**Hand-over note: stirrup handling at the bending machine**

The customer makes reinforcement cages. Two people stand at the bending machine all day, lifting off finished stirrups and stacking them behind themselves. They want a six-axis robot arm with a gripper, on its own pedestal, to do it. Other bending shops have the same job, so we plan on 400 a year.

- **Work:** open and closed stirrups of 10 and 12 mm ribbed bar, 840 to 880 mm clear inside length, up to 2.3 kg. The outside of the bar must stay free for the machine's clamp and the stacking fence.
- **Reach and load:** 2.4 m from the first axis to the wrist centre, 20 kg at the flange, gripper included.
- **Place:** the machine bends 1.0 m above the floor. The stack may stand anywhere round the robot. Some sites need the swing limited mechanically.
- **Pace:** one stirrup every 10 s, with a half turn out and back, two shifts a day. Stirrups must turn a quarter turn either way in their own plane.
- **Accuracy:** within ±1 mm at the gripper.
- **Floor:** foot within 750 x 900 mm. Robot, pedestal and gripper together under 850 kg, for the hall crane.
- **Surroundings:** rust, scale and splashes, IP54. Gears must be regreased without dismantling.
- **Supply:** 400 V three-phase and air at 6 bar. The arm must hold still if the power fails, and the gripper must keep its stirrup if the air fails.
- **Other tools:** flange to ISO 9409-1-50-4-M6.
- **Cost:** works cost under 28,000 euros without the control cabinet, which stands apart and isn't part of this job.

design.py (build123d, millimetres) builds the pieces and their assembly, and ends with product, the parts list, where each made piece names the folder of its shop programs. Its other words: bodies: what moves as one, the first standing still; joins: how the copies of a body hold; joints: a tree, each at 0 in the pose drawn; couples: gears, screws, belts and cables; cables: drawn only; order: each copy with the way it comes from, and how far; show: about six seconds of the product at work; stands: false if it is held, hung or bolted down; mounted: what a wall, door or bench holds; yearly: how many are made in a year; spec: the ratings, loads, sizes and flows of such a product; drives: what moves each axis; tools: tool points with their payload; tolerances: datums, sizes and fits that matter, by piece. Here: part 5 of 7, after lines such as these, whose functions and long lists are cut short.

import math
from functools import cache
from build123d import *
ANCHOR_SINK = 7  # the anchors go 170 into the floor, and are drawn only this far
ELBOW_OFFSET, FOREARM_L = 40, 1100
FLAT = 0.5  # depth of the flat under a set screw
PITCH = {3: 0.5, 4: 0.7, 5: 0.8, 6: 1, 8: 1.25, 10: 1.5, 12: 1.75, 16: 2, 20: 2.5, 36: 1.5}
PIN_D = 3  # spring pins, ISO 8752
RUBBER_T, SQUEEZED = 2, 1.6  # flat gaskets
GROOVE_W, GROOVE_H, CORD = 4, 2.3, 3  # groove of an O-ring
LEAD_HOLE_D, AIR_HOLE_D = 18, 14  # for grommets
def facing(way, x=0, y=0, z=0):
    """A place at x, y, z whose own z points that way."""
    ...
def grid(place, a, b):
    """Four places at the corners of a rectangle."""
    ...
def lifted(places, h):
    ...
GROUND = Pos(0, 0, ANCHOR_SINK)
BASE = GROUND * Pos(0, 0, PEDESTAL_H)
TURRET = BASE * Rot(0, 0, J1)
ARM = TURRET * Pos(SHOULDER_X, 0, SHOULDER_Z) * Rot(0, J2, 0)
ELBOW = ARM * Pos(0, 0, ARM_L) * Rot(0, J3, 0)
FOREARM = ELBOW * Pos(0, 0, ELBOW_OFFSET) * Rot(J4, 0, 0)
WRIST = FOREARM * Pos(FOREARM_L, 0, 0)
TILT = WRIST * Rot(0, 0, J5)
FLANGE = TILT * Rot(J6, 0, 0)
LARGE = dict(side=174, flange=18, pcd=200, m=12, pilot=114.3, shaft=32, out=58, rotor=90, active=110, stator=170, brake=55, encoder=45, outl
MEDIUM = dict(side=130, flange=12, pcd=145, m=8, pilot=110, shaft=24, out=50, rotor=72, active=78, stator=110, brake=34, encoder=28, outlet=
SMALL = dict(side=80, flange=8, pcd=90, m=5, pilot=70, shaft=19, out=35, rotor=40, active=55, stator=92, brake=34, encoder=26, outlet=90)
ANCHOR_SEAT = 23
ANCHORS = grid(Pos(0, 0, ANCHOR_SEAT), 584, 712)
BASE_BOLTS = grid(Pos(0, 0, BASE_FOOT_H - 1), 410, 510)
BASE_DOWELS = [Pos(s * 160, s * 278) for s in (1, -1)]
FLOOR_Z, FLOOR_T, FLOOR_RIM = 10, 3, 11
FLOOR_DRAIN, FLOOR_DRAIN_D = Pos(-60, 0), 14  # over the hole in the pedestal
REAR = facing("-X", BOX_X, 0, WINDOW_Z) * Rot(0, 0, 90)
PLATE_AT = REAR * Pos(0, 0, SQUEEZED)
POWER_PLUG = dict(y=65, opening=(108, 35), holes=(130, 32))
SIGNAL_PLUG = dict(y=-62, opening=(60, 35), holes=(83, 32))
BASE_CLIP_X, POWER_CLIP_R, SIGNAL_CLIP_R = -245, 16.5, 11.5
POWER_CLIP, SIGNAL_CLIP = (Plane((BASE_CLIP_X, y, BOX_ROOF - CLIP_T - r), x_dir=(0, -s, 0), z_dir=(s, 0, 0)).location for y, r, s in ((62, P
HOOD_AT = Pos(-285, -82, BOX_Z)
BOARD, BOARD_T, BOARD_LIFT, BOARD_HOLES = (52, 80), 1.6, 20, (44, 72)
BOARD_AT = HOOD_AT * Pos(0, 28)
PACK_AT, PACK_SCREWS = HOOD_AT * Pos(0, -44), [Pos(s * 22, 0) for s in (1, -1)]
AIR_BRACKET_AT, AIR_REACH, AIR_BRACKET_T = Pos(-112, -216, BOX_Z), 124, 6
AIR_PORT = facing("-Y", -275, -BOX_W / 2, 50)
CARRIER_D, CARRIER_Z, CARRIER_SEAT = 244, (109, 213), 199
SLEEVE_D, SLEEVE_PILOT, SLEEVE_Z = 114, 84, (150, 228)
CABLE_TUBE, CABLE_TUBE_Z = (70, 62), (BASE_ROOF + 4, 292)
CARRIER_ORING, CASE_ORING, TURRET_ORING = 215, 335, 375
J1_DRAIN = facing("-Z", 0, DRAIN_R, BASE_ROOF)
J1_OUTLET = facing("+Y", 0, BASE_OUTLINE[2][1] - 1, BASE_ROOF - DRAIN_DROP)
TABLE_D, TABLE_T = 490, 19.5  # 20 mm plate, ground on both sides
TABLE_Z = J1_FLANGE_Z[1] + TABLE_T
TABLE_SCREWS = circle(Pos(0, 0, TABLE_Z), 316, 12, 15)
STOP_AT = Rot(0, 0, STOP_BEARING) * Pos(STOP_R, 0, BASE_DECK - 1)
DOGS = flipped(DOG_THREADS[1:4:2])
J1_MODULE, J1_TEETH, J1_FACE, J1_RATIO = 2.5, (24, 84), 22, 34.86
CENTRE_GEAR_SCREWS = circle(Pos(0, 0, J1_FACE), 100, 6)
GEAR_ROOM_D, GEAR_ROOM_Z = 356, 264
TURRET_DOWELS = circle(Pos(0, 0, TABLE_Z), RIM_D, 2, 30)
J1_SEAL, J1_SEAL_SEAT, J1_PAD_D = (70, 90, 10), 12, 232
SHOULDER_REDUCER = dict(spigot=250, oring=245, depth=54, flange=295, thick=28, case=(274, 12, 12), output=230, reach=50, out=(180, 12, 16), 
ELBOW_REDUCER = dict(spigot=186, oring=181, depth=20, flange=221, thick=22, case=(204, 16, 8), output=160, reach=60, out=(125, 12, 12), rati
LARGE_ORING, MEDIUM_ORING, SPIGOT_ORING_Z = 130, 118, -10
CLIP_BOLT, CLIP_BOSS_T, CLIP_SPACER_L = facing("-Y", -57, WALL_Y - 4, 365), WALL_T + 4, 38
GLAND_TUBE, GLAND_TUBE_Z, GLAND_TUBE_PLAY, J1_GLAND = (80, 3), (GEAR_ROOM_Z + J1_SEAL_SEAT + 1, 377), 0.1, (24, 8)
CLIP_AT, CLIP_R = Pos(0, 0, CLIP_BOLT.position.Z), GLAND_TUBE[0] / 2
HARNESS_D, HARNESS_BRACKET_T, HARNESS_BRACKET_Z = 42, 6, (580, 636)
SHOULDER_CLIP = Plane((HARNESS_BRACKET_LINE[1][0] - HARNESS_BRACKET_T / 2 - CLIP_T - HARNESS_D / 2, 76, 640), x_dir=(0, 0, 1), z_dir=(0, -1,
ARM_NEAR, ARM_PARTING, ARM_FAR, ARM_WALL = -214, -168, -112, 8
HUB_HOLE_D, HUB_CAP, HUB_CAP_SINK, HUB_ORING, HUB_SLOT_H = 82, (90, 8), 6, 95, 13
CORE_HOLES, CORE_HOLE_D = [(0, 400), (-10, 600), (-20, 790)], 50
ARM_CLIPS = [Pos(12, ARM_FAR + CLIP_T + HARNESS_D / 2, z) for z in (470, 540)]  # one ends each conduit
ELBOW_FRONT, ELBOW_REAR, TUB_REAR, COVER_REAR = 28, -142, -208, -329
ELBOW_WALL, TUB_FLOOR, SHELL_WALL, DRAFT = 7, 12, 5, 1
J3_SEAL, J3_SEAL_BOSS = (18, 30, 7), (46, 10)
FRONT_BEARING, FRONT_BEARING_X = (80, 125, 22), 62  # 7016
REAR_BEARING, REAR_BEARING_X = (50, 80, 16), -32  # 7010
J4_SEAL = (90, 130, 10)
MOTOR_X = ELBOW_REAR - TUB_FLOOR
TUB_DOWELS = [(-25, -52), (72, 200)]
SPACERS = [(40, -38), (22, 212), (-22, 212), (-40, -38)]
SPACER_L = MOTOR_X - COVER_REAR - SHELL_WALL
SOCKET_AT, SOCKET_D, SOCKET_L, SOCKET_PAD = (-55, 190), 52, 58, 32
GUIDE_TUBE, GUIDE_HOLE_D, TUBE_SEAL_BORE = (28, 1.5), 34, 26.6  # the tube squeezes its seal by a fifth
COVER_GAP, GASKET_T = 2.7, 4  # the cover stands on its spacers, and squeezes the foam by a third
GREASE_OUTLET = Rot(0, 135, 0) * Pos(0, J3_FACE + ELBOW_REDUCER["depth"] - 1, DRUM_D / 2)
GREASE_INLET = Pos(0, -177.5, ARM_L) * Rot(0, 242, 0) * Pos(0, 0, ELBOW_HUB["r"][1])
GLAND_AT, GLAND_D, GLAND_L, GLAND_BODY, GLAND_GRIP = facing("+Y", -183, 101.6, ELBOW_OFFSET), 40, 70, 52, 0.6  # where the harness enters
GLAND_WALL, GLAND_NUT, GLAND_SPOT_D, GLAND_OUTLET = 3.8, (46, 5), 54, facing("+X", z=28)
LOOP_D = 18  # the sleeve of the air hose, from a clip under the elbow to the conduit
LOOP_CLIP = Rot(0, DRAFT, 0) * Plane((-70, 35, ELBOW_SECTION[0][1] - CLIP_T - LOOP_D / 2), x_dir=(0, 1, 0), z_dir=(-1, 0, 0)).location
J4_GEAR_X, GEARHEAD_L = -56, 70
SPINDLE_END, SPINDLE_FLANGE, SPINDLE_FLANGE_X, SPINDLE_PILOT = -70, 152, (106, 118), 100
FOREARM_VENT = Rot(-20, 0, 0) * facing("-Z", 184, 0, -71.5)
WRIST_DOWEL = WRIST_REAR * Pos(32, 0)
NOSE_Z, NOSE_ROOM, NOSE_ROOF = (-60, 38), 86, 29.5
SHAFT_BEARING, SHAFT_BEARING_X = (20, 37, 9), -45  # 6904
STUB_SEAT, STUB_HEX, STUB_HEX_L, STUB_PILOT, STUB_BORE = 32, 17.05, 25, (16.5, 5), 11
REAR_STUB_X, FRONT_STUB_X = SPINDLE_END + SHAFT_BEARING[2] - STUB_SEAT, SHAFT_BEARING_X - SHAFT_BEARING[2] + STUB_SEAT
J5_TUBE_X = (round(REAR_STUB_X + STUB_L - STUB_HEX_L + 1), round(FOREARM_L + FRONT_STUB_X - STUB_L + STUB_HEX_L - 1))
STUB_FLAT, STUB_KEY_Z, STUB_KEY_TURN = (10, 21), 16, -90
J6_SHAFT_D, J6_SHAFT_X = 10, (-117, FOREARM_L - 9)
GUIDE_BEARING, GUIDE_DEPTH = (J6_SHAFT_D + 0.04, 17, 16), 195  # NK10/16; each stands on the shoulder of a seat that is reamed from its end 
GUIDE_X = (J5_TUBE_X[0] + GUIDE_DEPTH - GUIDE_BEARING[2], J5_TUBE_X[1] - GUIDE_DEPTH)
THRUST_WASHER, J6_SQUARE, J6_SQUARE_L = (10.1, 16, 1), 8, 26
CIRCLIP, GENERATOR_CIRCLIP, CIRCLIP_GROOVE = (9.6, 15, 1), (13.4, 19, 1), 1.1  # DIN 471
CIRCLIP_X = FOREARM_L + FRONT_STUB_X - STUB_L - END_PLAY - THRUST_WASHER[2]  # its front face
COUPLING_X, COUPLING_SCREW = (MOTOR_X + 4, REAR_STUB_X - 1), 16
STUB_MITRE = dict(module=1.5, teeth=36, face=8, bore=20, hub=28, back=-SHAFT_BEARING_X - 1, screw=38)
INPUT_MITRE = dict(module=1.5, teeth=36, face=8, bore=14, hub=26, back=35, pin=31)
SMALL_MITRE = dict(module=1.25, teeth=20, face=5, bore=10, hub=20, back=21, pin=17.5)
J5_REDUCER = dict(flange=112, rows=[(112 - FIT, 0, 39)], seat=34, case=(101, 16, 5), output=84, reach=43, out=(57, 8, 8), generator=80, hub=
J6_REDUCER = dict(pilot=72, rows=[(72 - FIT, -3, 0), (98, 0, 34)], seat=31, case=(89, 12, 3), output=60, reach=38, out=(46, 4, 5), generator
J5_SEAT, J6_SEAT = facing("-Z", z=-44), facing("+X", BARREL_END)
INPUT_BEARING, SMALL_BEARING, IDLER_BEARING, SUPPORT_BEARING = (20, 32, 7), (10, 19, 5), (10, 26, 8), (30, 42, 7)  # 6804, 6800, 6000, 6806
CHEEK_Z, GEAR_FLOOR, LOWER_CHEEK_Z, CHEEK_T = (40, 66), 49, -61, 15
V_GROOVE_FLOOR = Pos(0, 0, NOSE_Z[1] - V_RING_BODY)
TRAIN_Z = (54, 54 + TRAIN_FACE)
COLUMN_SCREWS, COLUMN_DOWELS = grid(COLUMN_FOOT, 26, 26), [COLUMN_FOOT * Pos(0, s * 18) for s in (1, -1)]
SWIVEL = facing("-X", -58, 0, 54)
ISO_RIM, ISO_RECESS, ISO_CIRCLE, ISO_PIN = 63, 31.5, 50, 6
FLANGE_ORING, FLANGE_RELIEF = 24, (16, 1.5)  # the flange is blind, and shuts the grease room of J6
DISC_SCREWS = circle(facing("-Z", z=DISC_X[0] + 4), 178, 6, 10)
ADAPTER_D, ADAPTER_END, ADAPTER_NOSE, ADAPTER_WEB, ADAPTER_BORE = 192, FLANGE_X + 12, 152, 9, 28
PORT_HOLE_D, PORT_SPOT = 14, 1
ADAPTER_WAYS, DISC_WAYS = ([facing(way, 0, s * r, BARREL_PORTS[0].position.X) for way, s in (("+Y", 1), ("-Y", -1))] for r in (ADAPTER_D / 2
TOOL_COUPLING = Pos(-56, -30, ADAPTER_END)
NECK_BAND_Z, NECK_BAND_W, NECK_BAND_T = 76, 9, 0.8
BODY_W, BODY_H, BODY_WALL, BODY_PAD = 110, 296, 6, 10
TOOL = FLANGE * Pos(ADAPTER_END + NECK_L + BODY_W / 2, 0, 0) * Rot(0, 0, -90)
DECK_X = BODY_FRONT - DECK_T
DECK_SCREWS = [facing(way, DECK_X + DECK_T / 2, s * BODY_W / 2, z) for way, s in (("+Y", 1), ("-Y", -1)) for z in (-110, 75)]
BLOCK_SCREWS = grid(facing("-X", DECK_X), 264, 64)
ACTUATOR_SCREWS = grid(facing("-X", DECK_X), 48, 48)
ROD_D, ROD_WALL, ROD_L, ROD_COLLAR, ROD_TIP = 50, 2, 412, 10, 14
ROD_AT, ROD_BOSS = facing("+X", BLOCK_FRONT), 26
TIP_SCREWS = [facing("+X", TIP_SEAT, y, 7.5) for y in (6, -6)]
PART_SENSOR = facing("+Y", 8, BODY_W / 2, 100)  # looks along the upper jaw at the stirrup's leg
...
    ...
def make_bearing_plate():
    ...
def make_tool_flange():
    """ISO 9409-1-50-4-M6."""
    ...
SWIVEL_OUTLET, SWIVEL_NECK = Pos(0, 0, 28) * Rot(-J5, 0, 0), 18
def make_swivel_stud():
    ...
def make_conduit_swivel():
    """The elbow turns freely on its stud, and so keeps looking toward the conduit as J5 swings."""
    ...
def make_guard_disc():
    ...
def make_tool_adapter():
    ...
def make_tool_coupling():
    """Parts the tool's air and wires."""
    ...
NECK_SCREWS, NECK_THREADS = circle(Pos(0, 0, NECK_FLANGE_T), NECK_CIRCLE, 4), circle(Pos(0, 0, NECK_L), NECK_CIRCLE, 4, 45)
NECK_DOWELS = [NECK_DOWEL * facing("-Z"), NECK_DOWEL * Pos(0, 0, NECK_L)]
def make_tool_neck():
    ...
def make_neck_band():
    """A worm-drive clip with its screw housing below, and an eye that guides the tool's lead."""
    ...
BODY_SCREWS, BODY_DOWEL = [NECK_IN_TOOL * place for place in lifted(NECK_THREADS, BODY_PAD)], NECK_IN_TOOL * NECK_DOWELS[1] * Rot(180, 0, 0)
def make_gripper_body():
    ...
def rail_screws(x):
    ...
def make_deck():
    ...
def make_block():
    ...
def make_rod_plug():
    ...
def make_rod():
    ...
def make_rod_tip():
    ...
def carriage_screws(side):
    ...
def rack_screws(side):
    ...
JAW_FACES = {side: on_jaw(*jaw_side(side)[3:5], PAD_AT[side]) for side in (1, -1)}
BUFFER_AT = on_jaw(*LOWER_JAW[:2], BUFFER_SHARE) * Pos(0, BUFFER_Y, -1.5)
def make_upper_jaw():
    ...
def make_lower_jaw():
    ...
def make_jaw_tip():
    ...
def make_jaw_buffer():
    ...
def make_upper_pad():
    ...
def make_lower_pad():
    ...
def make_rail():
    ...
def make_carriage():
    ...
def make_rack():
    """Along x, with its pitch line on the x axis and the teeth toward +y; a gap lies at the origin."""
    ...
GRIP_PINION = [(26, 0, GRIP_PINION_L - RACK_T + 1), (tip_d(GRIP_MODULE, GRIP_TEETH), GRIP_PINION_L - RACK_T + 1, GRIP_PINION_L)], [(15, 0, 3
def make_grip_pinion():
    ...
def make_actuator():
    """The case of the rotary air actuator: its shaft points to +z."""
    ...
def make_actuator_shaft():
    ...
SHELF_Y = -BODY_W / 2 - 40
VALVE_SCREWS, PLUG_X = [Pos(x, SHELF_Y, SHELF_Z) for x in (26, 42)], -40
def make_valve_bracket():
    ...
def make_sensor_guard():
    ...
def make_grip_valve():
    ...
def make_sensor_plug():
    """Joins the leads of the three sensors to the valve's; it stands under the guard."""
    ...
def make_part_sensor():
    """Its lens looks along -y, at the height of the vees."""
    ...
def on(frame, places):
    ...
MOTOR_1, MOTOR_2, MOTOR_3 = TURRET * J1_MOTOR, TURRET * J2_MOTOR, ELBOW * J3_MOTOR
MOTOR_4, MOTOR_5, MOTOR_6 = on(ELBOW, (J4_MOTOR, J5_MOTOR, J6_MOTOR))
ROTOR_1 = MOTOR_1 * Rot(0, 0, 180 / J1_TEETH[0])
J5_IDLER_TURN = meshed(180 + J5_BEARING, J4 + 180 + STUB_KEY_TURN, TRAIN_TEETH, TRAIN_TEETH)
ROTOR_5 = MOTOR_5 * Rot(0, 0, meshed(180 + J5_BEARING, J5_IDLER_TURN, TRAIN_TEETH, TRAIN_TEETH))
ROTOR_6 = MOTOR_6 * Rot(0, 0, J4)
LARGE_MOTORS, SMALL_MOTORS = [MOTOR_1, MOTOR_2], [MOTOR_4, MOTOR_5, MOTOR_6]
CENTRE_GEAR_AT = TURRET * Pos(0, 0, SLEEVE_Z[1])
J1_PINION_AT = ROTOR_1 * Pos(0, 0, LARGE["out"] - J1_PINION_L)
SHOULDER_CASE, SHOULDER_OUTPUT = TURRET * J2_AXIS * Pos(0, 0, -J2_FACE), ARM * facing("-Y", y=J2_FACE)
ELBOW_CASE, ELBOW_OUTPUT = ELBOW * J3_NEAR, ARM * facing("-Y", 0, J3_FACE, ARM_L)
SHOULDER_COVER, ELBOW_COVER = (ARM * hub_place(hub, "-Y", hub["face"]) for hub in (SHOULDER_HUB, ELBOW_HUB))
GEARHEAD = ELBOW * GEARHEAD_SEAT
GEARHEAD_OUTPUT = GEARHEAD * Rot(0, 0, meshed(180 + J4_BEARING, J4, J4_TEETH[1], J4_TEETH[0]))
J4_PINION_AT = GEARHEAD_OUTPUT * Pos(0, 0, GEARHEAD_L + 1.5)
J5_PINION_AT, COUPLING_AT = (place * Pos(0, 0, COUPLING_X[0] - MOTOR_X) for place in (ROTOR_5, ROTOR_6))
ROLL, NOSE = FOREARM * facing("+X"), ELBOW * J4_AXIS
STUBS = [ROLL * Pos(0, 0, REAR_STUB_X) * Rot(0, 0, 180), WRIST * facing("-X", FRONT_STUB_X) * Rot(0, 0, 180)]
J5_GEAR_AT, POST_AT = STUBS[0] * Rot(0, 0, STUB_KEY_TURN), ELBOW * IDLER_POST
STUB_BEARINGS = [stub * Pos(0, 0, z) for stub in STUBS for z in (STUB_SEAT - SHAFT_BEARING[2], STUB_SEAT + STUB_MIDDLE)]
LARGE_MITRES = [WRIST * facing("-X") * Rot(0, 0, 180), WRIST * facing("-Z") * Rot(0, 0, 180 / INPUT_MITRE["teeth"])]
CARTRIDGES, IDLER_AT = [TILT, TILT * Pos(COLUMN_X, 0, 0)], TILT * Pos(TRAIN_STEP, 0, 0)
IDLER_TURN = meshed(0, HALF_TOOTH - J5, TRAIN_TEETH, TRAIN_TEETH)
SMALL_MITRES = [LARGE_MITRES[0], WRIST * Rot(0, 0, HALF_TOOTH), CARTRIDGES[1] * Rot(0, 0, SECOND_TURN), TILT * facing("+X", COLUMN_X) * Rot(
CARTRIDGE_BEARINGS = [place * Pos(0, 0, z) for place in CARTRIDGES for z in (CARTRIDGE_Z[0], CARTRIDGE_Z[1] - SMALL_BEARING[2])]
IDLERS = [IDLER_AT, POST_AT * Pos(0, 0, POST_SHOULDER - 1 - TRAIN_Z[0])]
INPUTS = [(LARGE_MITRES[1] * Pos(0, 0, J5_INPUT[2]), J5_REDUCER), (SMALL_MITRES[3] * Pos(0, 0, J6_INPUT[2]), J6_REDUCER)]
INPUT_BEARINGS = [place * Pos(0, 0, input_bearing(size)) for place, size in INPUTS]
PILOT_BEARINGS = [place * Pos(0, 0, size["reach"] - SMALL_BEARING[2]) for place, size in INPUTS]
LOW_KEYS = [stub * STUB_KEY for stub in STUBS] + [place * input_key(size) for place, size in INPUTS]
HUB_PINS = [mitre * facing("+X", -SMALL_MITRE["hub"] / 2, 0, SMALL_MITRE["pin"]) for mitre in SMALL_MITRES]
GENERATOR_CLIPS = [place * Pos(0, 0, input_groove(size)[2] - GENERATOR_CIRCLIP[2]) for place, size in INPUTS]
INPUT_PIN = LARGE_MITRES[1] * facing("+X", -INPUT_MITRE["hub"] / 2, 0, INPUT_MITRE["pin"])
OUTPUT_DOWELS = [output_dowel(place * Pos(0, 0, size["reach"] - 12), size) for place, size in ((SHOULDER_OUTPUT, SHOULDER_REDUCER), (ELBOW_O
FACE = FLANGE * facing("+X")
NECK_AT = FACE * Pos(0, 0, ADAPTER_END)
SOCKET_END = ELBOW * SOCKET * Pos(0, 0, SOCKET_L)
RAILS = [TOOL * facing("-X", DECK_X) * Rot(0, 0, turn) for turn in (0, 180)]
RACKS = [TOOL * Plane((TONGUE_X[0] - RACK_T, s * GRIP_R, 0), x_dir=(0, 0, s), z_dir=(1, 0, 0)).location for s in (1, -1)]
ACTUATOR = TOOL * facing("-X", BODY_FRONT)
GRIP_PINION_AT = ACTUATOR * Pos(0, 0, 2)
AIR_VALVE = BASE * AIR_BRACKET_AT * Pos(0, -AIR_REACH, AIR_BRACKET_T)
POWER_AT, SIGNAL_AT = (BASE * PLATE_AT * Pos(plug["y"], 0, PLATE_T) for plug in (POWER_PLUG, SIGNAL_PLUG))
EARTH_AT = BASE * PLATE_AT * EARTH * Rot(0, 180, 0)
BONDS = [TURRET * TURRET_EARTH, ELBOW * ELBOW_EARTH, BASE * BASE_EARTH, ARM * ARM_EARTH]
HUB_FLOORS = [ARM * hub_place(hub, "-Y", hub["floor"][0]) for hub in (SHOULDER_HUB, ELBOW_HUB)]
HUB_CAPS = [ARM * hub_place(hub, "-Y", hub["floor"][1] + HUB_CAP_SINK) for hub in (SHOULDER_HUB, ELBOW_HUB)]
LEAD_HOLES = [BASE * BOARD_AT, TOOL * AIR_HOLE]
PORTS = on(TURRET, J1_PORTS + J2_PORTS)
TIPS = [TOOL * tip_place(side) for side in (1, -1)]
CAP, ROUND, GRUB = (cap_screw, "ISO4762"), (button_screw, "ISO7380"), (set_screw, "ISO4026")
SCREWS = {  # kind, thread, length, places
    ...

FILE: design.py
    "Hub set screw": (GRUB, 6, 8, [J1_PINION_AT * hub_screw(J1_PINION, 11), MOTOR_3 * hub_screw(J3_SHAFT, 32), J4_PINION_AT * hub_screw(J4_PINION, 7), J5_PINION_AT * hub_screw(J5_PINION, 20), J5_GEAR_AT * hub_screw(J5_GEAR, STUB_KEY_Z) * Pos(0, 0, -FLAT), COUPLING_AT * hub_screw(COUPLING, COUPLING_SCREW)]),
    "Large mitre set screw": (GRUB, 5, 5, [LARGE_MITRES[0] * facing("+X", STUB_MITRE["bore"] / 2 - FLAT + 5, 0, STUB_MITRE["screw"])]),
    "Small set screw": (GRUB, 4, 5, [GRIP_PINION_AT * hub_screw(GRIP_PINION, 28) * Pos(0, 0, -0.5)]),
    "Disc screw": (CAP, 5, 16, on(FACE, DISC_SCREWS)),
    "Adapter port plug": (GRUB, 10, 10, on(FACE, lifted(ADAPTER_WAYS, -3.5))),
    "Adapter screw": (CAP, 6, 20, on(FACE, lifted(ISO_SCREWS, ADAPTER_WEB))),
    "Neck screw": (CAP, 6, 20, on(NECK_AT, NECK_SCREWS) + on(TOOL, BODY_SCREWS)),
    "Sensor screw": (CAP, 4, 40, on(TOOL * PART_SENSOR, lifted(SENSOR_SCREWS, SENSOR_H))),
    "Deck screw": (ROUND, 6, 16, on(TOOL, DECK_SCREWS)),
    "Block screw": (ROUND, 6, 20, on(TOOL, BLOCK_SCREWS + ACTUATOR_SCREWS)),
    "Rail screw": (CAP, 5, 20, on(TOOL, rail_screws(DECK_X - 9))),
    "Jaw screw": (CAP, 5, 20, on(TOOL, carriage_screws(1) + carriage_screws(-1))),
    "Rack screw": (CAP, 5, 25, on(TOOL, lifted(rack_screws(1) + rack_screws(-1), RACK_T))),
    "Tip screw": (CAP, 4, 45, [tip * place for tip in TIPS for place in TIP_SCREWS]),
    "Bracket screw": (ROUND, 5, 12, on(TOOL, lifted(SHELF_SCREWS, SHEET_T)) + [TOOL * facing("-Z", PLUG_X, SHELF_Y, SHELF_Z - SHEET_T)]),
    "Valve screw": (ROUND, 5, 16, on(TOOL, lifted(VALVE_SCREWS, GUARD_T))),
}
# All other screws go in with thread lock, which also seals those that end in a grease room. The flat joints of the grease rooms
# in elbow and wrist (motor plate, its motors and gearhead, wrist seam, strain wave units, gear cap) take a film of flange sealant
DRY_SCREWS = ["Floor plate screw", "Connector plate screw", "Connector screw", "Earth screw", "Board screw", "Battery screw", "Hood screw", "Cover screw", "Rear cover screw"]


def copies(piece, places):
    return [place * piece for place in places]


def screws(name):
    (make, _), m, length, places = SCREWS[name]
    return copies(make(m, length), places)


if __name__ == "__main__":
    assembly = Compound(children=[
        GROUND * make_pedestal(),  # Pedestal-1
        *copies(cap_screw(20, ANCHOR_SEAT + ANCHOR_SINK), on(GROUND, ANCHORS)),  # Floor anchor
        BASE * make_base(),  # Base-1
        *copies(ring(21, 37, 3), on(BASE, BASE_BOLTS)),  # Base washer
        *copies(ring(0, 12, 28), on(BASE, lifted(BASE_DOWELS, -16))),  # Base dowel
        BASE * Pos(0, 0, FLOOR_Z - RUBBER_T) * make_floor_gasket(),  # Floor gasket-1
        BASE * Pos(0, 0, FLOOR_Z - SQUEEZED - FLOOR_T) * make_floor_plate(),  # Floor plate-1
        BASE * FLOOR_DRAIN * facing("-Z", z=FLOOR_Z - SQUEEZED - FLOOR_T) * grommet(FLOOR_DRAIN_D, FLOOR_T, 4),  # Floor drain-1
        BASE * POWER_CLIP * make_harness_clip(POWER_CLIP_R),  # Power clip-1
        BASE * SIGNAL_CLIP * make_harness_clip(SIGNAL_CLIP_R),  # Signal clip-1
        BASE * J1_DRAIN * make_drain_elbow(),  # J1 drain elbow-1
        BASE * J1_OUTLET * make_drain_outlet(),  # J1 grease outlet-1
        BASE * STOP_AT * make_stop_pin(),  # J1 stop pin-1
        BASE * REAR * make_plate_gasket(),  # Connector plate gasket-1
        BASE * PLATE_AT * make_connector_plate(),  # Connector plate-1
        POWER_AT * make_connector(POWER_PLUG),  # Power connector-1
        SIGNAL_AT * make_connector(SIGNAL_PLUG),  # Signal connector-1
        *copies(make_earth_terminal(), [EARTH_AT, *BONDS]),  # Earth terminal
        EARTH_AT * Pos(0, 0, 1) * make_lock_nut(6, 10, 7),  # Earth nut-1
        *copies(grommet(LEAD_HOLE_D, SHEET_T + BODY_WALL, 14), LEAD_HOLES),  # Lead grommet
        BASE * AIR_PORT * grommet(AIR_HOLE_D, SHEET_T, 8),  # Air tube grommet-1
        *copies(spacer(3, 5.5, BOARD_LIFT), grid(BASE * BOARD_AT, *BOARD_HOLES)),  # Board spacer
        BASE * BOARD_AT * Pos(0, 0, BOARD_LIFT) * make_backup_board(),  # Encoder backup board-1
        BASE * PACK_AT * make_battery_pack(),  # Backup battery-1
        BASE * HOOD_AT * make_battery_hood(),  # Battery hood-1
        BASE * AIR_BRACKET_AT * make_air_bracket(),  # Air bracket-1
        AIR_VALVE * make_air_valve(),  # Air valve-1
        AIR_VALVE * Pos(0, 0, 12) * ring(22, 38, 30),  # Air valve sleeve-1
        AIR_VALVE * Pos(0, 0, -AIR_BRACKET_T) * make_hose_coupling(),  # Hose coupling-1
        BASE * make_j1_ring(),  # J1 ring-1
        BASE * make_cable_tube(),  # Cable tube-1
        *copies(grommet(CABLE_TUBE[1], 30, 58), on(BASE, [Pos(0, 0, CABLE_TUBE_Z[1]), facing("-Z", z=CABLE_TUBE_Z[0])])),  # Cable sleeve
        BASE * Pos(0, 0, CARRIER_Z[0] - GROOVE_H / 2) * o_ring(CARRIER_ORING),  # Carrier O-ring-1
        TURRET * Pos(0, 0, TABLE_Z - TABLE_T + GROOVE_H / 2) * o_ring(CASE_ORING),  # Turntable O-ring-1
        TURRET * Pos(0, 0, TABLE_Z + GROOVE_H / 2) * o_ring(TURRET_ORING),  # Turret O-ring-1
        BASE * make_j1_carrier(),  # J1 reducer carrier-1
        TURRET * make_j1_case(),  # J1 reducer case-1
        TURRET * make_j1_input(),  # J1 reducer input-1
        CENTRE_GEAR_AT * make_centre_gear(),  # J1 centre gear-1
        J1_PINION_AT * make_j1_pinion(),  # J1 pinion-1
        TURRET * make_turntable(),  # Turntable-1
        *copies(make_stop_dog(), on(TURRET, DOGS)),  # J1 stop dog
        *copies(ring(0, 10, 24), on(TURRET, lifted(TURRET_DOWELS, -14))),  # Turret dowel
        TURRET * make_turret(),  # Turret-1
        TURRET * Pos(0, 0, GEAR_ROOM_Z + J1_SEAL_SEAT - J1_SEAL[2]) * ring(*J1_SEAL),  # J1 oil seal-1
        *copies(screw_plug(10, 13, 3), PORTS),  # Grease plug
        TURRET * CLIP_BOLT * Pos(0, 0, -CLIP_BOSS_T - CLIP_SPACER_L) * make_lock_nut(8, 13, CLIP_SPACER_L),  # Clip spacer-1
        TURRET * CLIP_AT * make_harness_clip(CLIP_R),  # Harness clip-1
        TURRET * Pos(0, 0, GLAND_TUBE_Z[0]) * make_gland_tube(),  # Gland tube-1
        BASE * Pos(0, 0, GLAND_TUBE_Z[1]) * make_j1_gland(),  # J1 cable gland-1
        TURRET * make_harness_bracket(),  # Harness bracket-1
        TURRET * SHOULDER_CLIP * make_harness_clip(HARNESS_D / 2),  # Shoulder clip-1
        *copies(make_stator(LARGE), LARGE_MOTORS),  # Large motor stator
        *copies(make_rotor(LARGE), [ROTOR_1, MOTOR_2]),  # Large motor rotor
        *copies(make_brake(LARGE), LARGE_MOTORS),  # Large motor brake
        *copies(make_encoder(LARGE), LARGE_MOTORS),  # Large motor encoder
        *copies(o_ring(LARGE_ORING), lifted(LARGE_MOTORS, GROOVE_H / 2)),  # Large motor O-ring
        SHOULDER_CASE * make_cycloid_case(SHOULDER_REDUCER),  # J2 reducer case-1
        SHOULDER_OUTPUT * make_cycloid_output(SHOULDER_REDUCER),  # J2 reducer output-1
        SHOULDER_CASE * make_j2_input(),  # J2 reducer input-1
        SHOULDER_CASE * Pos(0, 0, SPIGOT_ORING_Z) * o_ring(SHOULDER_REDUCER["oring"]),  # J2 case O-ring-1
        ARM * make_lower_arm(),  # Lower arm-1
        *copies(o_ring(HUB_ORING), lifted(HUB_FLOORS, GROOVE_H / 2)),  # Hub O-ring

        *copies(ring(0, *HUB_CAP), HUB_CAPS),  # Hub seal cap
        *copies(ring(0, 8, 24), OUTPUT_DOWELS),  # Output dowel
        *copies(make_harness_clip(HARNESS_D / 2), on(ARM, ARM_CLIPS)),  # Arm clip
        SHOULDER_COVER * make_shoulder_cover(),  # Shoulder cover-1
        ELBOW_COVER * make_elbow_cover(),  # Elbow cover-1
        *copies(grommet(CORE_HOLE_D, ARM_WALL, 0), [ARM * facing("+Y", x, ARM_FAR, z) for x, z in CORE_HOLES]),  # Blind grommet
        ELBOW_CASE * make_cycloid_case(ELBOW_REDUCER),  # J3 reducer case-1
        ELBOW_OUTPUT * make_cycloid_output(ELBOW_REDUCER),  # J3 reducer output-1
        ELBOW_CASE * make_j3_input(),  # J3 reducer input-1
        ELBOW_CASE * Pos(0, 0, SPIGOT_ORING_Z) * o_ring(ELBOW_REDUCER["oring"]),  # J3 case O-ring-1
        ELBOW * make_elbow_housing(),  # Elbow housing-1
        *copies(screw_plug(10, 28, 38), lifted([ARM * GREASE_INLET, ELBOW * GREASE_OUTLET], 0.6)),  # Grease nipple
        MOTOR_3 * make_stator(MEDIUM),  # J3 motor stator-1
        MOTOR_3 * make_rotor(MEDIUM),  # J3 motor rotor-1
        MOTOR_3 * make_brake(MEDIUM),  # J3 motor brake-1
        MOTOR_3 * make_encoder(MEDIUM),  # J3 motor encoder-1
        MOTOR_3 * Pos(0, 0, GROOVE_H / 2) * o_ring(MEDIUM_ORING),  # J3 motor O-ring-1
        MOTOR_3 * make_j3_shaft(),  # J3 drive shaft-1
        ELBOW * J3_FLOOR * Pos(0, 0, -J3_SEAL[2] - 1) * ring(*J3_SEAL),  # J3 oil seal-1
        *copies(ring(0, 8, 20), on(ELBOW, along_arm(TUB_DOWELS, ELBOW_REAR - 9))),  # Motor plate dowel
        ELBOW * make_motor_plate(),  # Motor plate-1
        ELBOW * LOOP_CLIP * make_harness_clip(LOOP_D / 2),  # Loop clip-1
        ELBOW * GLAND_AT * make_harness_gland(),  # Harness gland-1
        ELBOW * GLAND_INSIDE * make_lock_nut(GLAND_D, *GLAND_NUT),  # Gland nut-1
        *copies(make_stator(SMALL), SMALL_MOTORS),  # Small motor stator
        *copies(make_rotor(SMALL), [MOTOR_4, ROTOR_5, ROTOR_6]),  # Small motor rotor
        *copies(make_brake(SMALL), SMALL_MOTORS),  # Small motor brake
        *copies(make_encoder(SMALL), SMALL_MOTORS),  # Small motor encoder
        *copies(spacer(6, 10, SPACER_L), on(ELBOW, along_arm(SPACERS, MOTOR_X, "-X"))),  # Cover spacer
        ELBOW * Plane.YZ.offset(TUB_REAR - GASKET_T).location * make_cover_gasket(),  # Rear cover gasket-1
        ELBOW * make_rear_cover(),  # Rear cover-1
        ELBOW * SOCKET * make_conduit_socket(),  # Conduit socket-1
        ELBOW * facing("+X", MOTOR_X - 2, *SOCKET_AT) * make_guide_tube(),  # Guide tube-1
        ELBOW * facing("-X", MOTOR_X - 2, *SOCKET_AT) * grommet(GUIDE_TUBE[0] - 2 * GUIDE_TUBE[1], 8, 21),  # Tube bush-1
        ELBOW * facing("-X", MOTOR_X, *SOCKET_AT) * grommet(GUIDE_HOLE_D, TUB_FLOOR, TUBE_SEAL_BORE),  # Tube seal-1
        SOCKET_END * make_conduit_branch(),  # Conduit branch-1
        GEARHEAD * make_gearhead(),  # J4 gearhead case-1
        GEARHEAD * make_gearhead_input(),  # J4 gearhead input-1
        GEARHEAD_OUTPUT * make_gearhead_output(),  # J4 gearhead output-1
        J4_PINION_AT * make_j4_pinion(),  # J4 pinion-1
        ROLL * Pos(0, 0, J4_GEAR_X) * make_j4_gear(),  # J4 gear-1
        ROLL * make_spindle(),  # J4 spindle-1
        *copies(make_spindle_key(), [ROLL, ROLL * Rot(0, 0, 180)]),  # Spindle key
        ROLL * Pos(0, 0, J4_GEAR_X - 11) * make_spindle_nut(),  # Spindle nut-1
        NOSE * Pos(0, 0, FRONT_BEARING_X) * outer_ring(FRONT_BEARING),  # J4 front bearing outer ring-1
        NOSE * Pos(0, 0, FRONT_BEARING_X) * inner_ring(FRONT_BEARING),  # J4 front bearing inner ring-1
        NOSE * Pos(0, 0, REAR_BEARING_X) * outer_ring(REAR_BEARING),  # J4 rear bearing outer ring-1
        NOSE * Pos(0, 0, REAR_BEARING_X) * inner_ring(REAR_BEARING),  # J4 rear bearing inner ring-1
        NOSE * Pos(0, 0, SEAL_X + 2) * ring(*J4_SEAL),  # J4 oil seal-1
        FOREARM * make_forearm(),  # Forearm-1
        FOREARM * FOREARM_VENT * Pos(0, 0, 0.8) * screw_plug(6, 10, 12),  # Forearm vent-1
        J5_PINION_AT * make_j5_pinion(),  # J5 pinion-1
        J5_GEAR_AT * make_j5_gear(),  # J5 gear-1
        POST_AT * make_idler_post(),  # Idler post-1
        IDLERS[1] * Rot(0, 0, J5_IDLER_TURN) * make_idler(),  # J5 idler gear-1
        POST_AT * Pos(0, 0, POST_L) * ring(6.4, 12, 1.6),  # Idler washer-1
        *copies(make_low_key(), LOW_KEYS),  # Low key
        *copies(make_stub_shaft(), STUBS),  # J5 stub shaft
        *copies(outer_ring(SHAFT_BEARING), STUB_BEARINGS),  # Stub bearing outer ring
        *copies(inner_ring(SHAFT_BEARING), STUB_BEARINGS),  # Stub bearing inner ring
        STUBS[1] * ring(J6_SHAFT_D + 0.04, 14, 10),  # Needle bearing-1
        STUBS[1] * Pos(0, 0, STUB_SEAT - SHAFT_BEARING[2] - 1) * ring(20.1, 25, 1),  # Stub shim-1
        ROLL * Pos(0, 0, J5_TUBE_X[0]) * make_j5_tube(),  # J5 drive tube-1
        *copies(ring(*GUIDE_BEARING), [ROLL * Pos(0, 0, x) for x in GUIDE_X]),  # Guide bearing
        COUPLING_AT * make_coupling(),  # J6 coupling-1
        ROLL * Pos(0, 0, J6_SHAFT_X[0]) * make_j6_shaft(),  # J6 drive shaft-1
        ROLL * Pos(0, 0, CIRCLIP_X - CIRCLIP[2]) * make_circlip(CIRCLIP),  # Circlip-1
        *copies(ring(*THRUST_WASHER), [ROLL * Pos(0, 0, x) for x in (CIRCLIP_X, FOREARM_L + FRONT_STUB_X)]),  # Thrust washer
        WRIST * make_wrist_housing(),  # Wrist housing-1
        LARGE_MITRES[0] * make_mitre_gear(**STUB_MITRE),  # J5 mitre gear-1
        LARGE_MITRES[1] * make_mitre_gear(**INPUT_MITRE),  # J5 input mitre gear-1
        INPUT_PIN * ring(1.8, PIN_D, INPUT_MITRE["hub"]),  # Input pin-1
        *copies(make_mitre_gear(**SMALL_MITRE), SMALL_MITRES),  # J6 mitre gear
        *copies(ring(1.8, PIN_D, SMALL_MITRE["hub"]), HUB_PINS),  # Hub pin
        WRIST * J5_SEAT * make_bearing_plate(),  # Bearing plate-1
        INPUTS[0][0] * make_j5_input_shaft(),  # J5 input shaft-1
        INPUTS[1][0] * make_j6_input_shaft(),  # J6 input shaft-1
        *copies(make_circlip(GENERATOR_CIRCLIP), GENERATOR_CLIPS),  # Generator circlip
        *copies(outer_ring(INPUT_BEARING), INPUT_BEARINGS),  # Input bearing outer ring
        *copies(inner_ring(INPUT_BEARING), INPUT_BEARINGS),  # Input bearing inner ring
        *copies(outer_ring(SMALL_BEARING), PILOT_BEARINGS),  # Pilot bearing outer ring
        *copies(inner_ring(SMALL_BEARING), PILOT_BEARINGS),  # Pilot bearing inner ring
        WRIST * WRIST_DOWEL * Pos(0, 0, -12) * ring(0, 8, 24),  # Wrist dowel-1
        WRIST * J5_SEAT * make_wave_case(J5_REDUCER),  # J5 circular spline-1
        TILT * J5_SEAT * make_flexspline(J5_REDUCER),  # J5 flexspline-1
        INPUTS[0][0] * make_wave_generator(J5_REDUCER),  # J5 wave generator-1
        WRIST * Pos(0, 0, NOSE_Z[1] - SUPPORT_BEARING[2]) * outer_ring(SUPPORT_BEARING),  # J5 support bearing outer ring-1
        WRIST * Pos(0, 0, NOSE_Z[1] - SUPPORT_BEARING[2]) * inner_ring(SUPPORT_BEARING),  # J5 support bearing inner ring-1
        WRIST * V_GROOVE_FLOOR * make_v_ring(),  # J5 V-ring-1
        TILT * make_tilting_body(),  # Tilting body-1
        TILT * make_lower_cheek(),  # Lower cheek-1
        *copies(ring(0, 6, 16), on(TILT, lifted(COLUMN_DOWELS, -8))),  # Column dowel
        TILT * make_gear_cap(),  # Gear cap-1
        *copies(make_cartridge(), CARTRIDGES),  # Bearing cartridge
        *copies(outer_ring(SMALL_BEARING), CARTRIDGE_BEARINGS),  # Cartridge bearing outer ring
        *copies(inner_ring(SMALL_BEARING), CARTRIDGE_BEARINGS),  # Cartridge bearing inner ring
        *copies(ring(10.1, 12.8, 1), lifted(CARTRIDGES, SMALL_MITRE["back"])),  # Mitre shim
        *copies(make_gear_shaft(), SMALL_MITRES[1:3]),  # J6 gear shaft
        IDLER_AT * Pos(0, 0, TRAIN_Z[1] - 22) * ring(0, 10, 22),  # Idler pin-1
        IDLER_AT * Rot(0, 0, IDLER_TURN) * make_idler(),  # J6 idler gear-1
        IDLER_AT * Pos(0, 0, GEAR_FLOOR) * ring(10.1, 14, TRAIN_Z[0] + 1 - GEAR_FLOOR),  # Idler spacer-1
        *copies(outer_ring(IDLER_BEARING), lifted(IDLERS, TRAIN_Z[0] + 1)),  # Idler bearing outer ring
        *copies(inner_ring(IDLER_BEARING), lifted(IDLERS, TRAIN_Z[0] + 1)),  # Idler bearing inner ring
        TILT * J6_SEAT * make_wave_case(J6_REDUCER),  # J6 circular spline-1
        FLANGE * J6_SEAT * Rot(0, 0, -22.5) * make_flexspline(J6_REDUCER),  # J6 flexspline-1
        INPUTS[1][0] * make_wave_generator(J6_REDUCER),  # J6 wave generator-1
        TILT * SWIVEL * make_swivel_stud(),  # Conduit swivel stud-1
        TILT * SWIVEL * make_conduit_swivel(),  # Conduit swivel-1
        TILT * SWIVEL * SWIVEL_OUTLET * Pos(0, 0, 32) * ring(52, 56, 5),  # Conduit clip-1
        FACE * make_tool_flange(),  # Tool flange-1
        FACE * Pos(0, 0, OUTPUT_X + GROOVE_H / 2) * o_ring(FLANGE_ORING),  # Tool flange O-ring-1
        FACE * ISO_DOWEL * Pos(0, 0, -8) * ring(0, ISO_PIN, 16),  # Flange dowel-1
        FACE * make_guard_disc(),  # Guard disc-1
        *copies(grommet(PORT_HOLE_D, SHEET_T, 0), on(FACE, DISC_WAYS)),  # Port grommet
        FACE * make_tool_adapter(),  # Tool adapter-1
        NECK_AT * make_tool_neck(),  # Tool neck-1
        *copies(ring(0, 6, 16), on(NECK_AT, lifted(NECK_DOWELS, -8))),  # Neck dowel
        NECK_AT * Pos(0, 0, NECK_BAND_Z) * make_neck_band(),  # Neck band-1
        FACE * TOOL_COUPLING * make_tool_coupling(),  # Tool coupling-1
        TOOL * make_gripper_body(),  # Gripper body-1
        TOOL * make_deck(),  # Gripper deck-1
        TOOL * make_block(),  # Gripper block-1
        TOOL * ROD_AT * make_rod_plug(),  # Rod plug-1
        TOOL * ROD_AT * Pos(0, 0, ROD_COLLAR) * make_rod(),  # Rod-1
        TOOL * ROD_AT * Pos(0, 0, ROD_L - ROD_TIP) * make_rod_tip(),  # Rod tip-1
        ACTUATOR * make_actuator(),  # Grip actuator case-1
        ACTUATOR * make_actuator_shaft(),  # Grip actuator shaft-1
        GRIP_PINION_AT * make_grip_pinion(),  # Grip pinion-1
        *copies(make_rail(), RAILS),  # Guide rail
        *copies(make_carriage(), RAILS),  # Guide carriage
        TOOL * make_upper_jaw(),  # Upper jaw-1
        TOOL * make_lower_jaw(),  # Lower jaw-1
        TOOL * JAW_FACES[1] * make_upper_pad(),  # Upper pad-1
        TOOL * JAW_FACES[-1] * make_lower_pad(),  # Lower pad-1
        TOOL * BUFFER_AT * make_jaw_buffer(),  # Jaw buffer-1
        *copies(make_jaw_tip(), TIPS),  # Jaw tip
        *copies(make_rack(), RACKS),  # Rack
        TOOL * make_valve_bracket(),  # Valve bracket-1
        TOOL * make_sensor_guard(),  # Sensor guard-1
        TOOL * make_grip_valve(),  # Grip valve-1
        TOOL * Pos(PLUG_X, SHELF_Y, SHELF_Z) * make_sensor_plug(),  # Sensor plug-1
        TOOL * PART_SENSOR * make_part_sensor(),  # Part sensor-1
        *screws("Base screw"),  # Base screw, thread lock
        *screws("Ring screw"),  # Ring screw, thread lock
        *screws("Carrier screw"),  # Carrier screw, thread lock
        *screws("Connector plate screw"),  # Connector plate screw
        *screws("Floor plate screw"),  # Floor plate screw
        *screws("Connector screw"),  # Connector screw
        *screws("Earth screw"),  # Earth screw
        *screws("Earth bond screw"),  # Earth bond screw, thread lock
        *screws("Board screw"),  # Board screw
        *screws("Battery screw"),  # Battery screw
        *screws("Hood screw"),  # Hood screw
        *screws("Air bracket screw"),  # Air bracket screw, thread lock
        *screws("Centre gear screw"),  # Centre gear screw, thread lock
        *screws("Turntable screw"),  # Turntable screw, thread lock
        *screws("Turret screw"),  # Turret screw, thread lock
        *screws("J1 index screw"),  # J1 index screw, thread lock
        *screws("Dog screw"),  # Dog screw, thread lock
        *screws("Stop pin set screw"),  # Stop pin set screw, thread lock
        *screws("Harness bracket screw"),  # Harness bracket screw, thread lock
        *screws("Shoulder grease plug"),  # Shoulder grease plug, thread lock
        *screws("Clip bolt"),  # Clip bolt, thread lock
        *screws("Clip screw"),  # Clip screw, thread lock
        *screws("Large motor screw"),  # Large motor screw, thread lock
        *screws("J2 case screw"),  # J2 case screw, thread lock
        *screws("J2 draw screw"),  # J2 draw screw, thread lock
        *screws("J2 output screw"),  # J2 output screw, thread lock
        *screws("J3 output screw"),  # J3 output screw, thread lock
        *screws("Cover screw"),  # Cover screw
        *screws("J3 case screw"),  # J3 case screw, thread lock
        *screws("J3 motor screw"),  # J3 motor screw, thread lock
        *screws("Gearhead screw"),  # Gearhead screw, thread lock
        *screws("J4 motor screw"),  # J4 motor screw, thread lock
        *screws("Small motor screw"),  # Small motor screw, thread lock
        *screws("Motor plate screw"),  # Motor plate screw, thread lock
        *screws("Idler screw"),  # Idler screw, thread lock
        *screws("Elbow grease plug"),  # Elbow grease plug, thread lock
        *screws("Rear cover screw"),  # Rear cover screw
        *screws("Socket set screw"),  # Socket set screw, thread lock
        *screws("Forearm screw"),  # Forearm screw, thread lock
        *screws("Wrist screw"),  # Wrist screw, thread lock
        *screws("Wrist grease plug"),  # Wrist grease plug, thread lock
        *screws("Small grease plug"),  # Small grease plug, thread lock
        *screws("J5 case screw"),  # J5 case screw, thread lock
        *screws("J5 output screw"),  # J5 output screw, thread lock
        *screws("Column screw"),  # Column screw, thread lock
        *screws("Gear cap screw"),  # Gear cap screw, thread lock
        *screws("J6 case screw"),  # J6 case screw, thread lock
        *screws("Flange screw"),  # Flange screw, thread lock
        *screws("Hub set screw"),  # Hub set screw, thread lock
        *screws("Large mitre set screw"),  # Large mitre set screw, thread lock
        *screws("Small set screw"),  # Small set screw, thread lock
        *screws("Disc screw"),  # Disc screw, thread lock
        *screws("Adapter port plug"),  # Adapter port plug, thread lock
        *screws("Adapter screw"),  # Adapter screw, thread lock
        *screws("Neck screw"),  # Neck screw, thread lock
        *screws("Sensor screw"),  # Sensor screw, thread lock
        *screws("Deck screw"),  # Deck screw, thread lock
        *screws("Block screw"),  # Block screw, thread lock
        *screws("Rail screw"),  # Rail screw, thread lock
        *screws("Jaw screw"),  # Jaw screw, thread lock
        *screws("Rack screw"),  # Rack screw, thread lock
        *screws("Tip screw"),  # Tip screw, thread lock
        *screws("Bracket screw"),  # Bracket screw, thread lock
        *screws("Valve screw"),  # Valve screw, thread lock
    ])


# ================================================================ product
def at(place, x=0, y=0, z=0):
    return [round(v, 3) for v in (place * Pos(x, y, z)).position]


def way(place, x=0, y=0, z=1):
    return [round(v, 6) for v in ((place * Pos(x, y, z)).position - place.position).normalized()]


def full_name(name):
    return name + ", thread lock" * (name in SCREWS and name not in DRY_SCREWS)


def named(name, *numbers):
    """Copies of a piece by number; all of them, if it is a screw."""
    return [f"{full_name(name)}-{n}" for n in numbers or range(1, len(SCREWS[name][3]) + 1 if name in SCREWS else 2)]


def each(*names):
    return [copy for name in names for copy in named(name)]


def motor(size, n, parts=("stator", "brake", "encoder")):
    return [f"{size} motor {part}-{n}" for part in parts]


def rings(name, n=1):
    return [f"{name} outer ring-{n}", f"{name} inner ring-{n}"]


def thread(place, d, depth, male=False, pitch=None):
    return {"male": male, "d": d, "pitch": pitch or PITCH[d], "from": at(place), "to": at(place, z=-depth)}


def threads(places, m, depth):
    return [thread(place, m, depth) for place in places]


def made(folder, material, finish, **more):
    return {"folder": folder, "material": material, "finish": finish, **more}


def bought(name, finish="steel", grams=None, material="steel", **more):
    return {"bought": name, "finish": finish, "material": material, **({"grams": grams} if grams else {}), **more}


def unit(name, parts):
    return {piece: bought(name, finish, grams, **(more[0] if more else {})) for piece, (finish, grams, *more) in parts.items()}


def bearing(piece, name, grams):
    return unit(name, {f"{piece} outer ring": ("steel", round(0.6 * grams)), f"{piece} inner ring": ("steel", round(0.4 * grams))})


def servomotor(size, name, grams, **rotor):
    return unit(name, {f"{size} motor stator": (BLACK, grams[0]), f"{size} motor rotor": ("steel", grams[1], rotor), f"{size} motor brake": (BLACK, grams[2]), f"{size} motor encoder": ("#c0281e plastic", grams[3])})


def output_threads(size, depth):
    return {"threads": threads(bolt_circle(Pos(0, 0, size["reach"]), size["out"]), size["out"][2], depth)}


def spacer_threads(m, length):
    return [thread(Location(), m, 1.5 * m + 1, True), thread(Pos(0, 0, length), m, 2.5 * m)]


YELLOW, ORANGE, GREY, BLACK = "#f2d21e paint", "#e24400 paint", "#4b4d4f paint", "#151515 paint"
IRON, CAST, BAR, GEAR_STEEL, SHAFT_STEEL = "ductile iron", "aluminium A356", "aluminium 6061-T6", "case-hardening steel 16MnCr5", "alloy steel 42CrMo4"
SATIN = "#a9a8a3 aluminium"  # anodised on bar and tube; on castings it is aluminium paint

PIECES = {
    "Pedestal": made("pedestal", "cast iron", ORANGE),
    "Base": made("base", IRON, GREY),
    "Connector plate": made("connector_plate", "mild steel S235", GREY),
    "Connector plate gasket": made("plate_gasket", "rubber NBR", "black rubber"),
    "Floor plate": made("floor_plate", "mild steel S235", GREY),
    "Floor gasket": made("floor_gasket", "rubber NBR", "black rubber"),
    "Encoder backup board": made("backup_board", "FR4", "green"),
    "Battery hood": made("battery_hood", CAST, BLACK),
    "Air bracket": made("air_bracket", "mild steel S235", BLACK),
    "J1 ring": made("j1_ring", CAST, BLACK),
    "Cable tube": made("cable_tube", "steel C45", "steel"),
    "J1 centre gear": made("j1_centre_gear", GEAR_STEEL, "steel"),
    "J1 pinion": made("j1_pinion", GEAR_STEEL, "steel"),
    "Turntable": made("turntable", "structural steel S355", YELLOW),
    "J1 stop pin": made("j1_stop_pin", "structural steel S355", "blackened steel"),
    "J1 stop dog": made("j1_stop_dog", SHAFT_STEEL, "blackened steel"),
    "Turret": made("turret", IRON, YELLOW),
    "Gland tube": made("gland_tube", BAR, "aluminium"),
    "Harness bracket": made("harness_bracket", "mild steel S235", BLACK),
    "Lower arm": made("lower_arm", IRON, YELLOW),
    "Shoulder cover": made("shoulder_cover", CAST, YELLOW),
    "Elbow cover": made("elbow_cover", CAST, YELLOW),
    "Elbow housing": made("elbow_housing", CAST, YELLOW, threads=[thread(SOCKET, 36, 23)]),
    "J3 drive shaft": made("j3_shaft", SHAFT_STEEL, "steel"),
    "Motor plate": made("motor_plate", CAST, YELLOW),
    "Rear cover": made("rear_cover", CAST, YELLOW),
    "Rear cover gasket": made("cover_gasket", "foam", "#3a3620 rubber"),
    "Conduit socket": made("conduit_socket", BAR, YELLOW, threads=[thread(Pos(0, 0, -4), 36, 16, True)]),
    "Guide tube": made("guide_tube", BAR, "aluminium"),
    "J4 pinion": made("j4_pinion", GEAR_STEEL, "steel"),
    "J4 gear": made("j4_gear", GEAR_STEEL, "steel"),
    "J4 spindle": made("j4_spindle", SHAFT_STEEL, "steel", threads=[thread(Pos(0, 0, SPINDLE_THREAD[1]), 50, SPINDLE_THREAD[1] - SPINDLE_END, True, 1.5)]),
    "Forearm": made("forearm", CAST, YELLOW),
    "J5 pinion": made("j5_pinion", GEAR_STEEL, "steel"),
    "J5 gear": made("j5_gear", GEAR_STEEL, "steel"),
    "J5 idler gear": made("j6_idler", GEAR_STEEL, "steel"),
    "Idler post": made("idler_post", "steel C45", "steel"),
    "J5 stub shaft": made("j5_stub_shaft", SHAFT_STEEL, "steel"),
    "J5 drive tube": made("j5_drive_tube", SHAFT_STEEL, "steel"),
    "J6 coupling": made("j6_coupling", "steel C45", "steel"),
    "J6 drive shaft": made("j6_drive_shaft", "hardened shaft steel", "steel"),
    "Wrist housing": made("wrist_housing", CAST, YELLOW),
    "Bearing plate": made("bearing_plate", BAR, "aluminium"),
    "J5 input shaft": made("j5_input_shaft", SHAFT_STEEL, "steel"),
    "J6 input shaft": made("j6_input_shaft", SHAFT_STEEL, "steel"),
    "Tilting body": made("tilting_body", CAST, YELLOW),
    "Lower cheek": made("lower_cheek", CAST, YELLOW),
    "Gear cap": made("gear_cap", CAST, YELLOW),
    "Bearing cartridge": made("bearing_cartridge", "steel C45", "steel"),
    "J6 gear shaft": made("j6_gear_shaft", GEAR_STEEL, "steel"),
    "J6 idler gear": made("j6_idler", GEAR_STEEL, "steel"),
    "Tool flange": made("tool_flange", "steel C45", "blackened steel"),
    "Guard disc": made("guard_disc", BAR, "#151515 anodised aluminium"),
    "Tool adapter": made("tool_adapter", BAR, "aluminium"),
    "Tool neck": made("tool_neck", BAR, "aluminium"),
    "Gripper body": made("gripper_body", CAST, SATIN),
    "Gripper deck": made("gripper_deck", BAR, "aluminium"),
    "Gripper block": made("gripper_block", CAST, SATIN, threads=[thread(ROD_AT, 20, ROD_BOSS)]),
    "Rod plug": made("rod_plug", BAR, SATIN, threads=[thread(Pos(0, 0, -5), 20, ROD_BOSS - 3, True)]),
    "Rod": made("rod", BAR, SATIN),
    "Rod tip": made("rod_tip", BAR, SATIN),
    "Grip pinion": made("grip_pinion", SHAFT_STEEL, "steel"),
    "Upper jaw": made("upper_jaw", CAST, SATIN),
    "Lower jaw": made("lower_jaw", CAST, SATIN),
    "Upper pad": made("upper_pad", "rubber NBR", "#4a4a46 rubber"),
    "Lower pad": made("lower_pad", "rubber NBR", "#4a4a46 rubber"),
    "Jaw tip": made("jaw_tip", "steel C45", "steel"),
    "Rack": made("rack", "steel C45", "steel"),
    "Valve bracket": made("valve_bracket", "aluminium 5052-H32", "aluminium"),
    "Sensor guard": made("sensor_guard", "structural steel S355", "zinc steel"),
    **servomotor("Large", "AC servomotor 4.5 kW, 22 N m, 4200 rpm, with 35 N m brake, thermal protector, absolute encoder and oil seal", (12500, 5000, 5000, 500), threads=[thread(Pos(0, 0, LARGE["out"]), 8, 24)]),

    **servomotor("J3", "AC servomotor 2.7 kW, 12 N m, 4000 rpm, with 12 N m brake, thermal protector, absolute encoder and oil seal", (7800, 2900, 2300, 400)),
    **servomotor("Small", "AC servomotor 750 W, 2.4 N m, 5000 rpm, with 3 N m brake, thermal protector, absolute encoder and oil seal", (1900, 700, 700, 150)),
    **unit("hollow cycloidal reducer RV-200C, 34.86:1, with main bearings and oil seal", {"J1 reducer carrier": ("steel", 28000), "J1 reducer case": ("blackened steel", 24000, {"threads": threads(lifted(TABLE_SCREWS, -TABLE_T), 12, 26)}), "J1 reducer input": ("steel", 3500, {"threads": threads(lifted(CENTRE_GEAR_SCREWS, SLEEVE_Z[1] - J1_FACE), 6, 16)})}),
    **unit("cycloidal reducer RV-380N, 139:1, with main bearings and oil seal", {"J2 reducer case": ("blackened steel", 12000), "J2 reducer output": ("steel", 28400, output_threads(SHOULDER_REDUCER, 35)), "J2 reducer input": ("steel", 1200)}),
    **unit("cycloidal reducer RV-125N, 121:1, with main bearings and oil seal", {"J3 reducer case": ("blackened steel", 4500), "J3 reducer output": ("steel", 8800, output_threads(ELBOW_REDUCER, 26)), "J3 reducer input": ("steel", 600)}),
    **unit("precision planetary gearbox size 70, 25:1, 60 N m, 3 arcmin", {"J4 gearhead case": ("blackened steel", 1100), "J4 gearhead input": ("steel", 150), "J4 gearhead output": ("steel", 550)}),
    **unit("flat strain wave reducer CSD-32-80-2UH, 80:1, with crossed roller bearing and oil seal", {"J5 circular spline": ("steel", 1050), "J5 flexspline": ("steel", 1050, output_threads(J5_REDUCER, 13)), "J5 wave generator": ("steel", 300)}),
    **unit("high-torque strain wave reducer CobaltLine-20-50-CPM, 50:1, with large crossed roller bearing and oil seal", {"J6 circular spline": ("steel", 700), "J6 flexspline": ("steel", 480, output_threads(J6_REDUCER, 13)), "J6 wave generator": ("steel", 120)}),
    **unit("pneumatic rotary actuator, bore 50, 180 degrees, 11 N m at 6 bar, with two position sensors", {"Grip actuator case": ("aluminium", 1350, {"threads": threads(grid(Location(), 48, 48), 6, 12)}), "Grip actuator shaft": ("steel", 250)}),
    **bearing("J4 front bearing", "angular contact ball bearing 7016, 80 x 125 x 22", 850),
    **bearing("J4 rear bearing", "angular contact ball bearing 7010, 50 x 80 x 16", 260),
    **bearing("Stub bearing", "sealed ball bearing 6904 C3, 20 x 37 x 9", 37),
    **bearing("J5 support bearing", "sealed ball bearing 6806 C3, 30 x 42 x 7", 25),
    **{f"{piece} {part} ring": {"bought": f"BEARING {number}"} for piece, number in (("Cartridge bearing", 6800), ("Pilot bearing", 6800), ("Input bearing", 6804), ("Idler bearing", 6000)) for part in ("outer", "inner")},
    "Needle bearing": bought("drawn cup needle roller bearing HK1010", grams=4),
    "Guide bearing": bought("needle roller bearing NK10/16, 10 x 17 x 16", grams=12),
    "Thrust washer": bought("bronze thrust washer 10 x 16 x 1", "bronze", material="phosphor bronze"),
    "Circlip": bought("circlip DIN 471 10 x 1", "blackened steel", material="spring steel", flexible=True),
    "Generator circlip": bought("circlip DIN 471 14 x 1", "blackened steel", material="spring steel", flexible=True),
    "J5 mitre gear": bought("hardened mitre gear, module 1.5, 36 teeth, bore 20 with keyway", threads=[thread(facing("+X", STUB_MITRE["hub"] / 2, 0, STUB_MITRE["screw"]), 5, (STUB_MITRE["hub"] - STUB_MITRE["bore"]) / 2)]),
    "J5 input mitre gear": bought("hardened mitre gear, module 1.5, 36 teeth, bore 14 with pin hole"),
    "J6 mitre gear": bought("hardened mitre gear, module 1.25, 20 teeth, bore 10 with pin hole"),
    "Hub pin": bought("spring pin ISO 8752 3 x 20", "blackened steel", material="spring steel"),
    "Input pin": bought("spring pin ISO 8752 3 x 26", "blackened steel", material="spring steel"),
    "Low key": bought("parallel key DIN 6885-3 A 5 x 3 x 10"),
    "Stub shim": bought("shim ring 20 x 25 x 1"),
    "Idler spacer": bought("spacer sleeve 10 x 14 x 6"),
    "Idler washer": {"bought": "ISO7089 M6"},
    "Mitre shim": bought("shim ring 10 x 13 x 1"),
    "Spindle key": bought("parallel key DIN 6885 A 8 x 7 x 20"),
    "Spindle nut": bought("lock nut KM10, M50 x 1.5, self-locking", threads=[thread(Pos(0, 0, 11), 50, 11, pitch=1.5)]),
    "J1 oil seal": bought("radial shaft seal 70 x 90 x 10", "black rubber", material="rubber NBR"),
    "J3 oil seal": bought("radial shaft seal 18 x 30 x 7", "black rubber", material="rubber FKM"),
    "J4 oil seal": bought("radial shaft seal 90 x 130 x 10", "black rubber", material="rubber NBR"),
    "J5 V-ring": bought("V-ring axial lip seal V-50A", "black rubber", material="rubber NBR"),
    **{f"{where} O-ring": {"bought": f"ORING {d}x{CORD}"} for where, d in [
        ("Carrier", CARRIER_ORING), ("Turntable", CASE_ORING), ("Turret", TURRET_ORING), ("Large motor", LARGE_ORING), ("J2 case", SHOULDER_REDUCER["oring"]), ("Hub", HUB_ORING), ("J3 case", ELBOW_REDUCER["oring"]), ("J3 motor", MEDIUM_ORING), ("Tool flange", FLANGE_ORING)]},
    "Hub seal cap": bought("gearbox end cover 90 x 8", "black rubber", 45, "rubber NBR"),
    "Tube seal": bought("pipe grommet 34 x 28", "black rubber", material="rubber NBR"),
    "Grease plug": bought("screw plug M10 with sealing face", "zinc steel", threads=[thread(Location(), 10, 10, True)]),
    "Grease nipple": bought("grease coupling M10 with thread sealant and cap", "brass", material="brass", threads=[thread(Location(), 10, 10, True)]),
    "Forearm vent": bought("breather plug M6 with thread sealant", "brass", material="brass", threads=[thread(Location(), 6, 6, True)]),
    "J1 drain elbow": bought("push-in swivel elbow M10 for 10 mm tube, with thread sealant", "nickel", 35, "brass", threads=[thread(Location(), 10, 8, True)]),
    "J1 grease outlet": bought("bulkhead fitting M16 for 10 mm tube, with plug and thread sealant", "zinc steel", 45, threads=[thread(Location(), 16, 20, True)]),
    "Floor drain": bought("drain and breather grommet 14, IP54", "black rubber", material="rubber NBR"),
    "Lead grommet": bought("cable grommet 18 x 14", "black rubber", material="rubber NBR"),
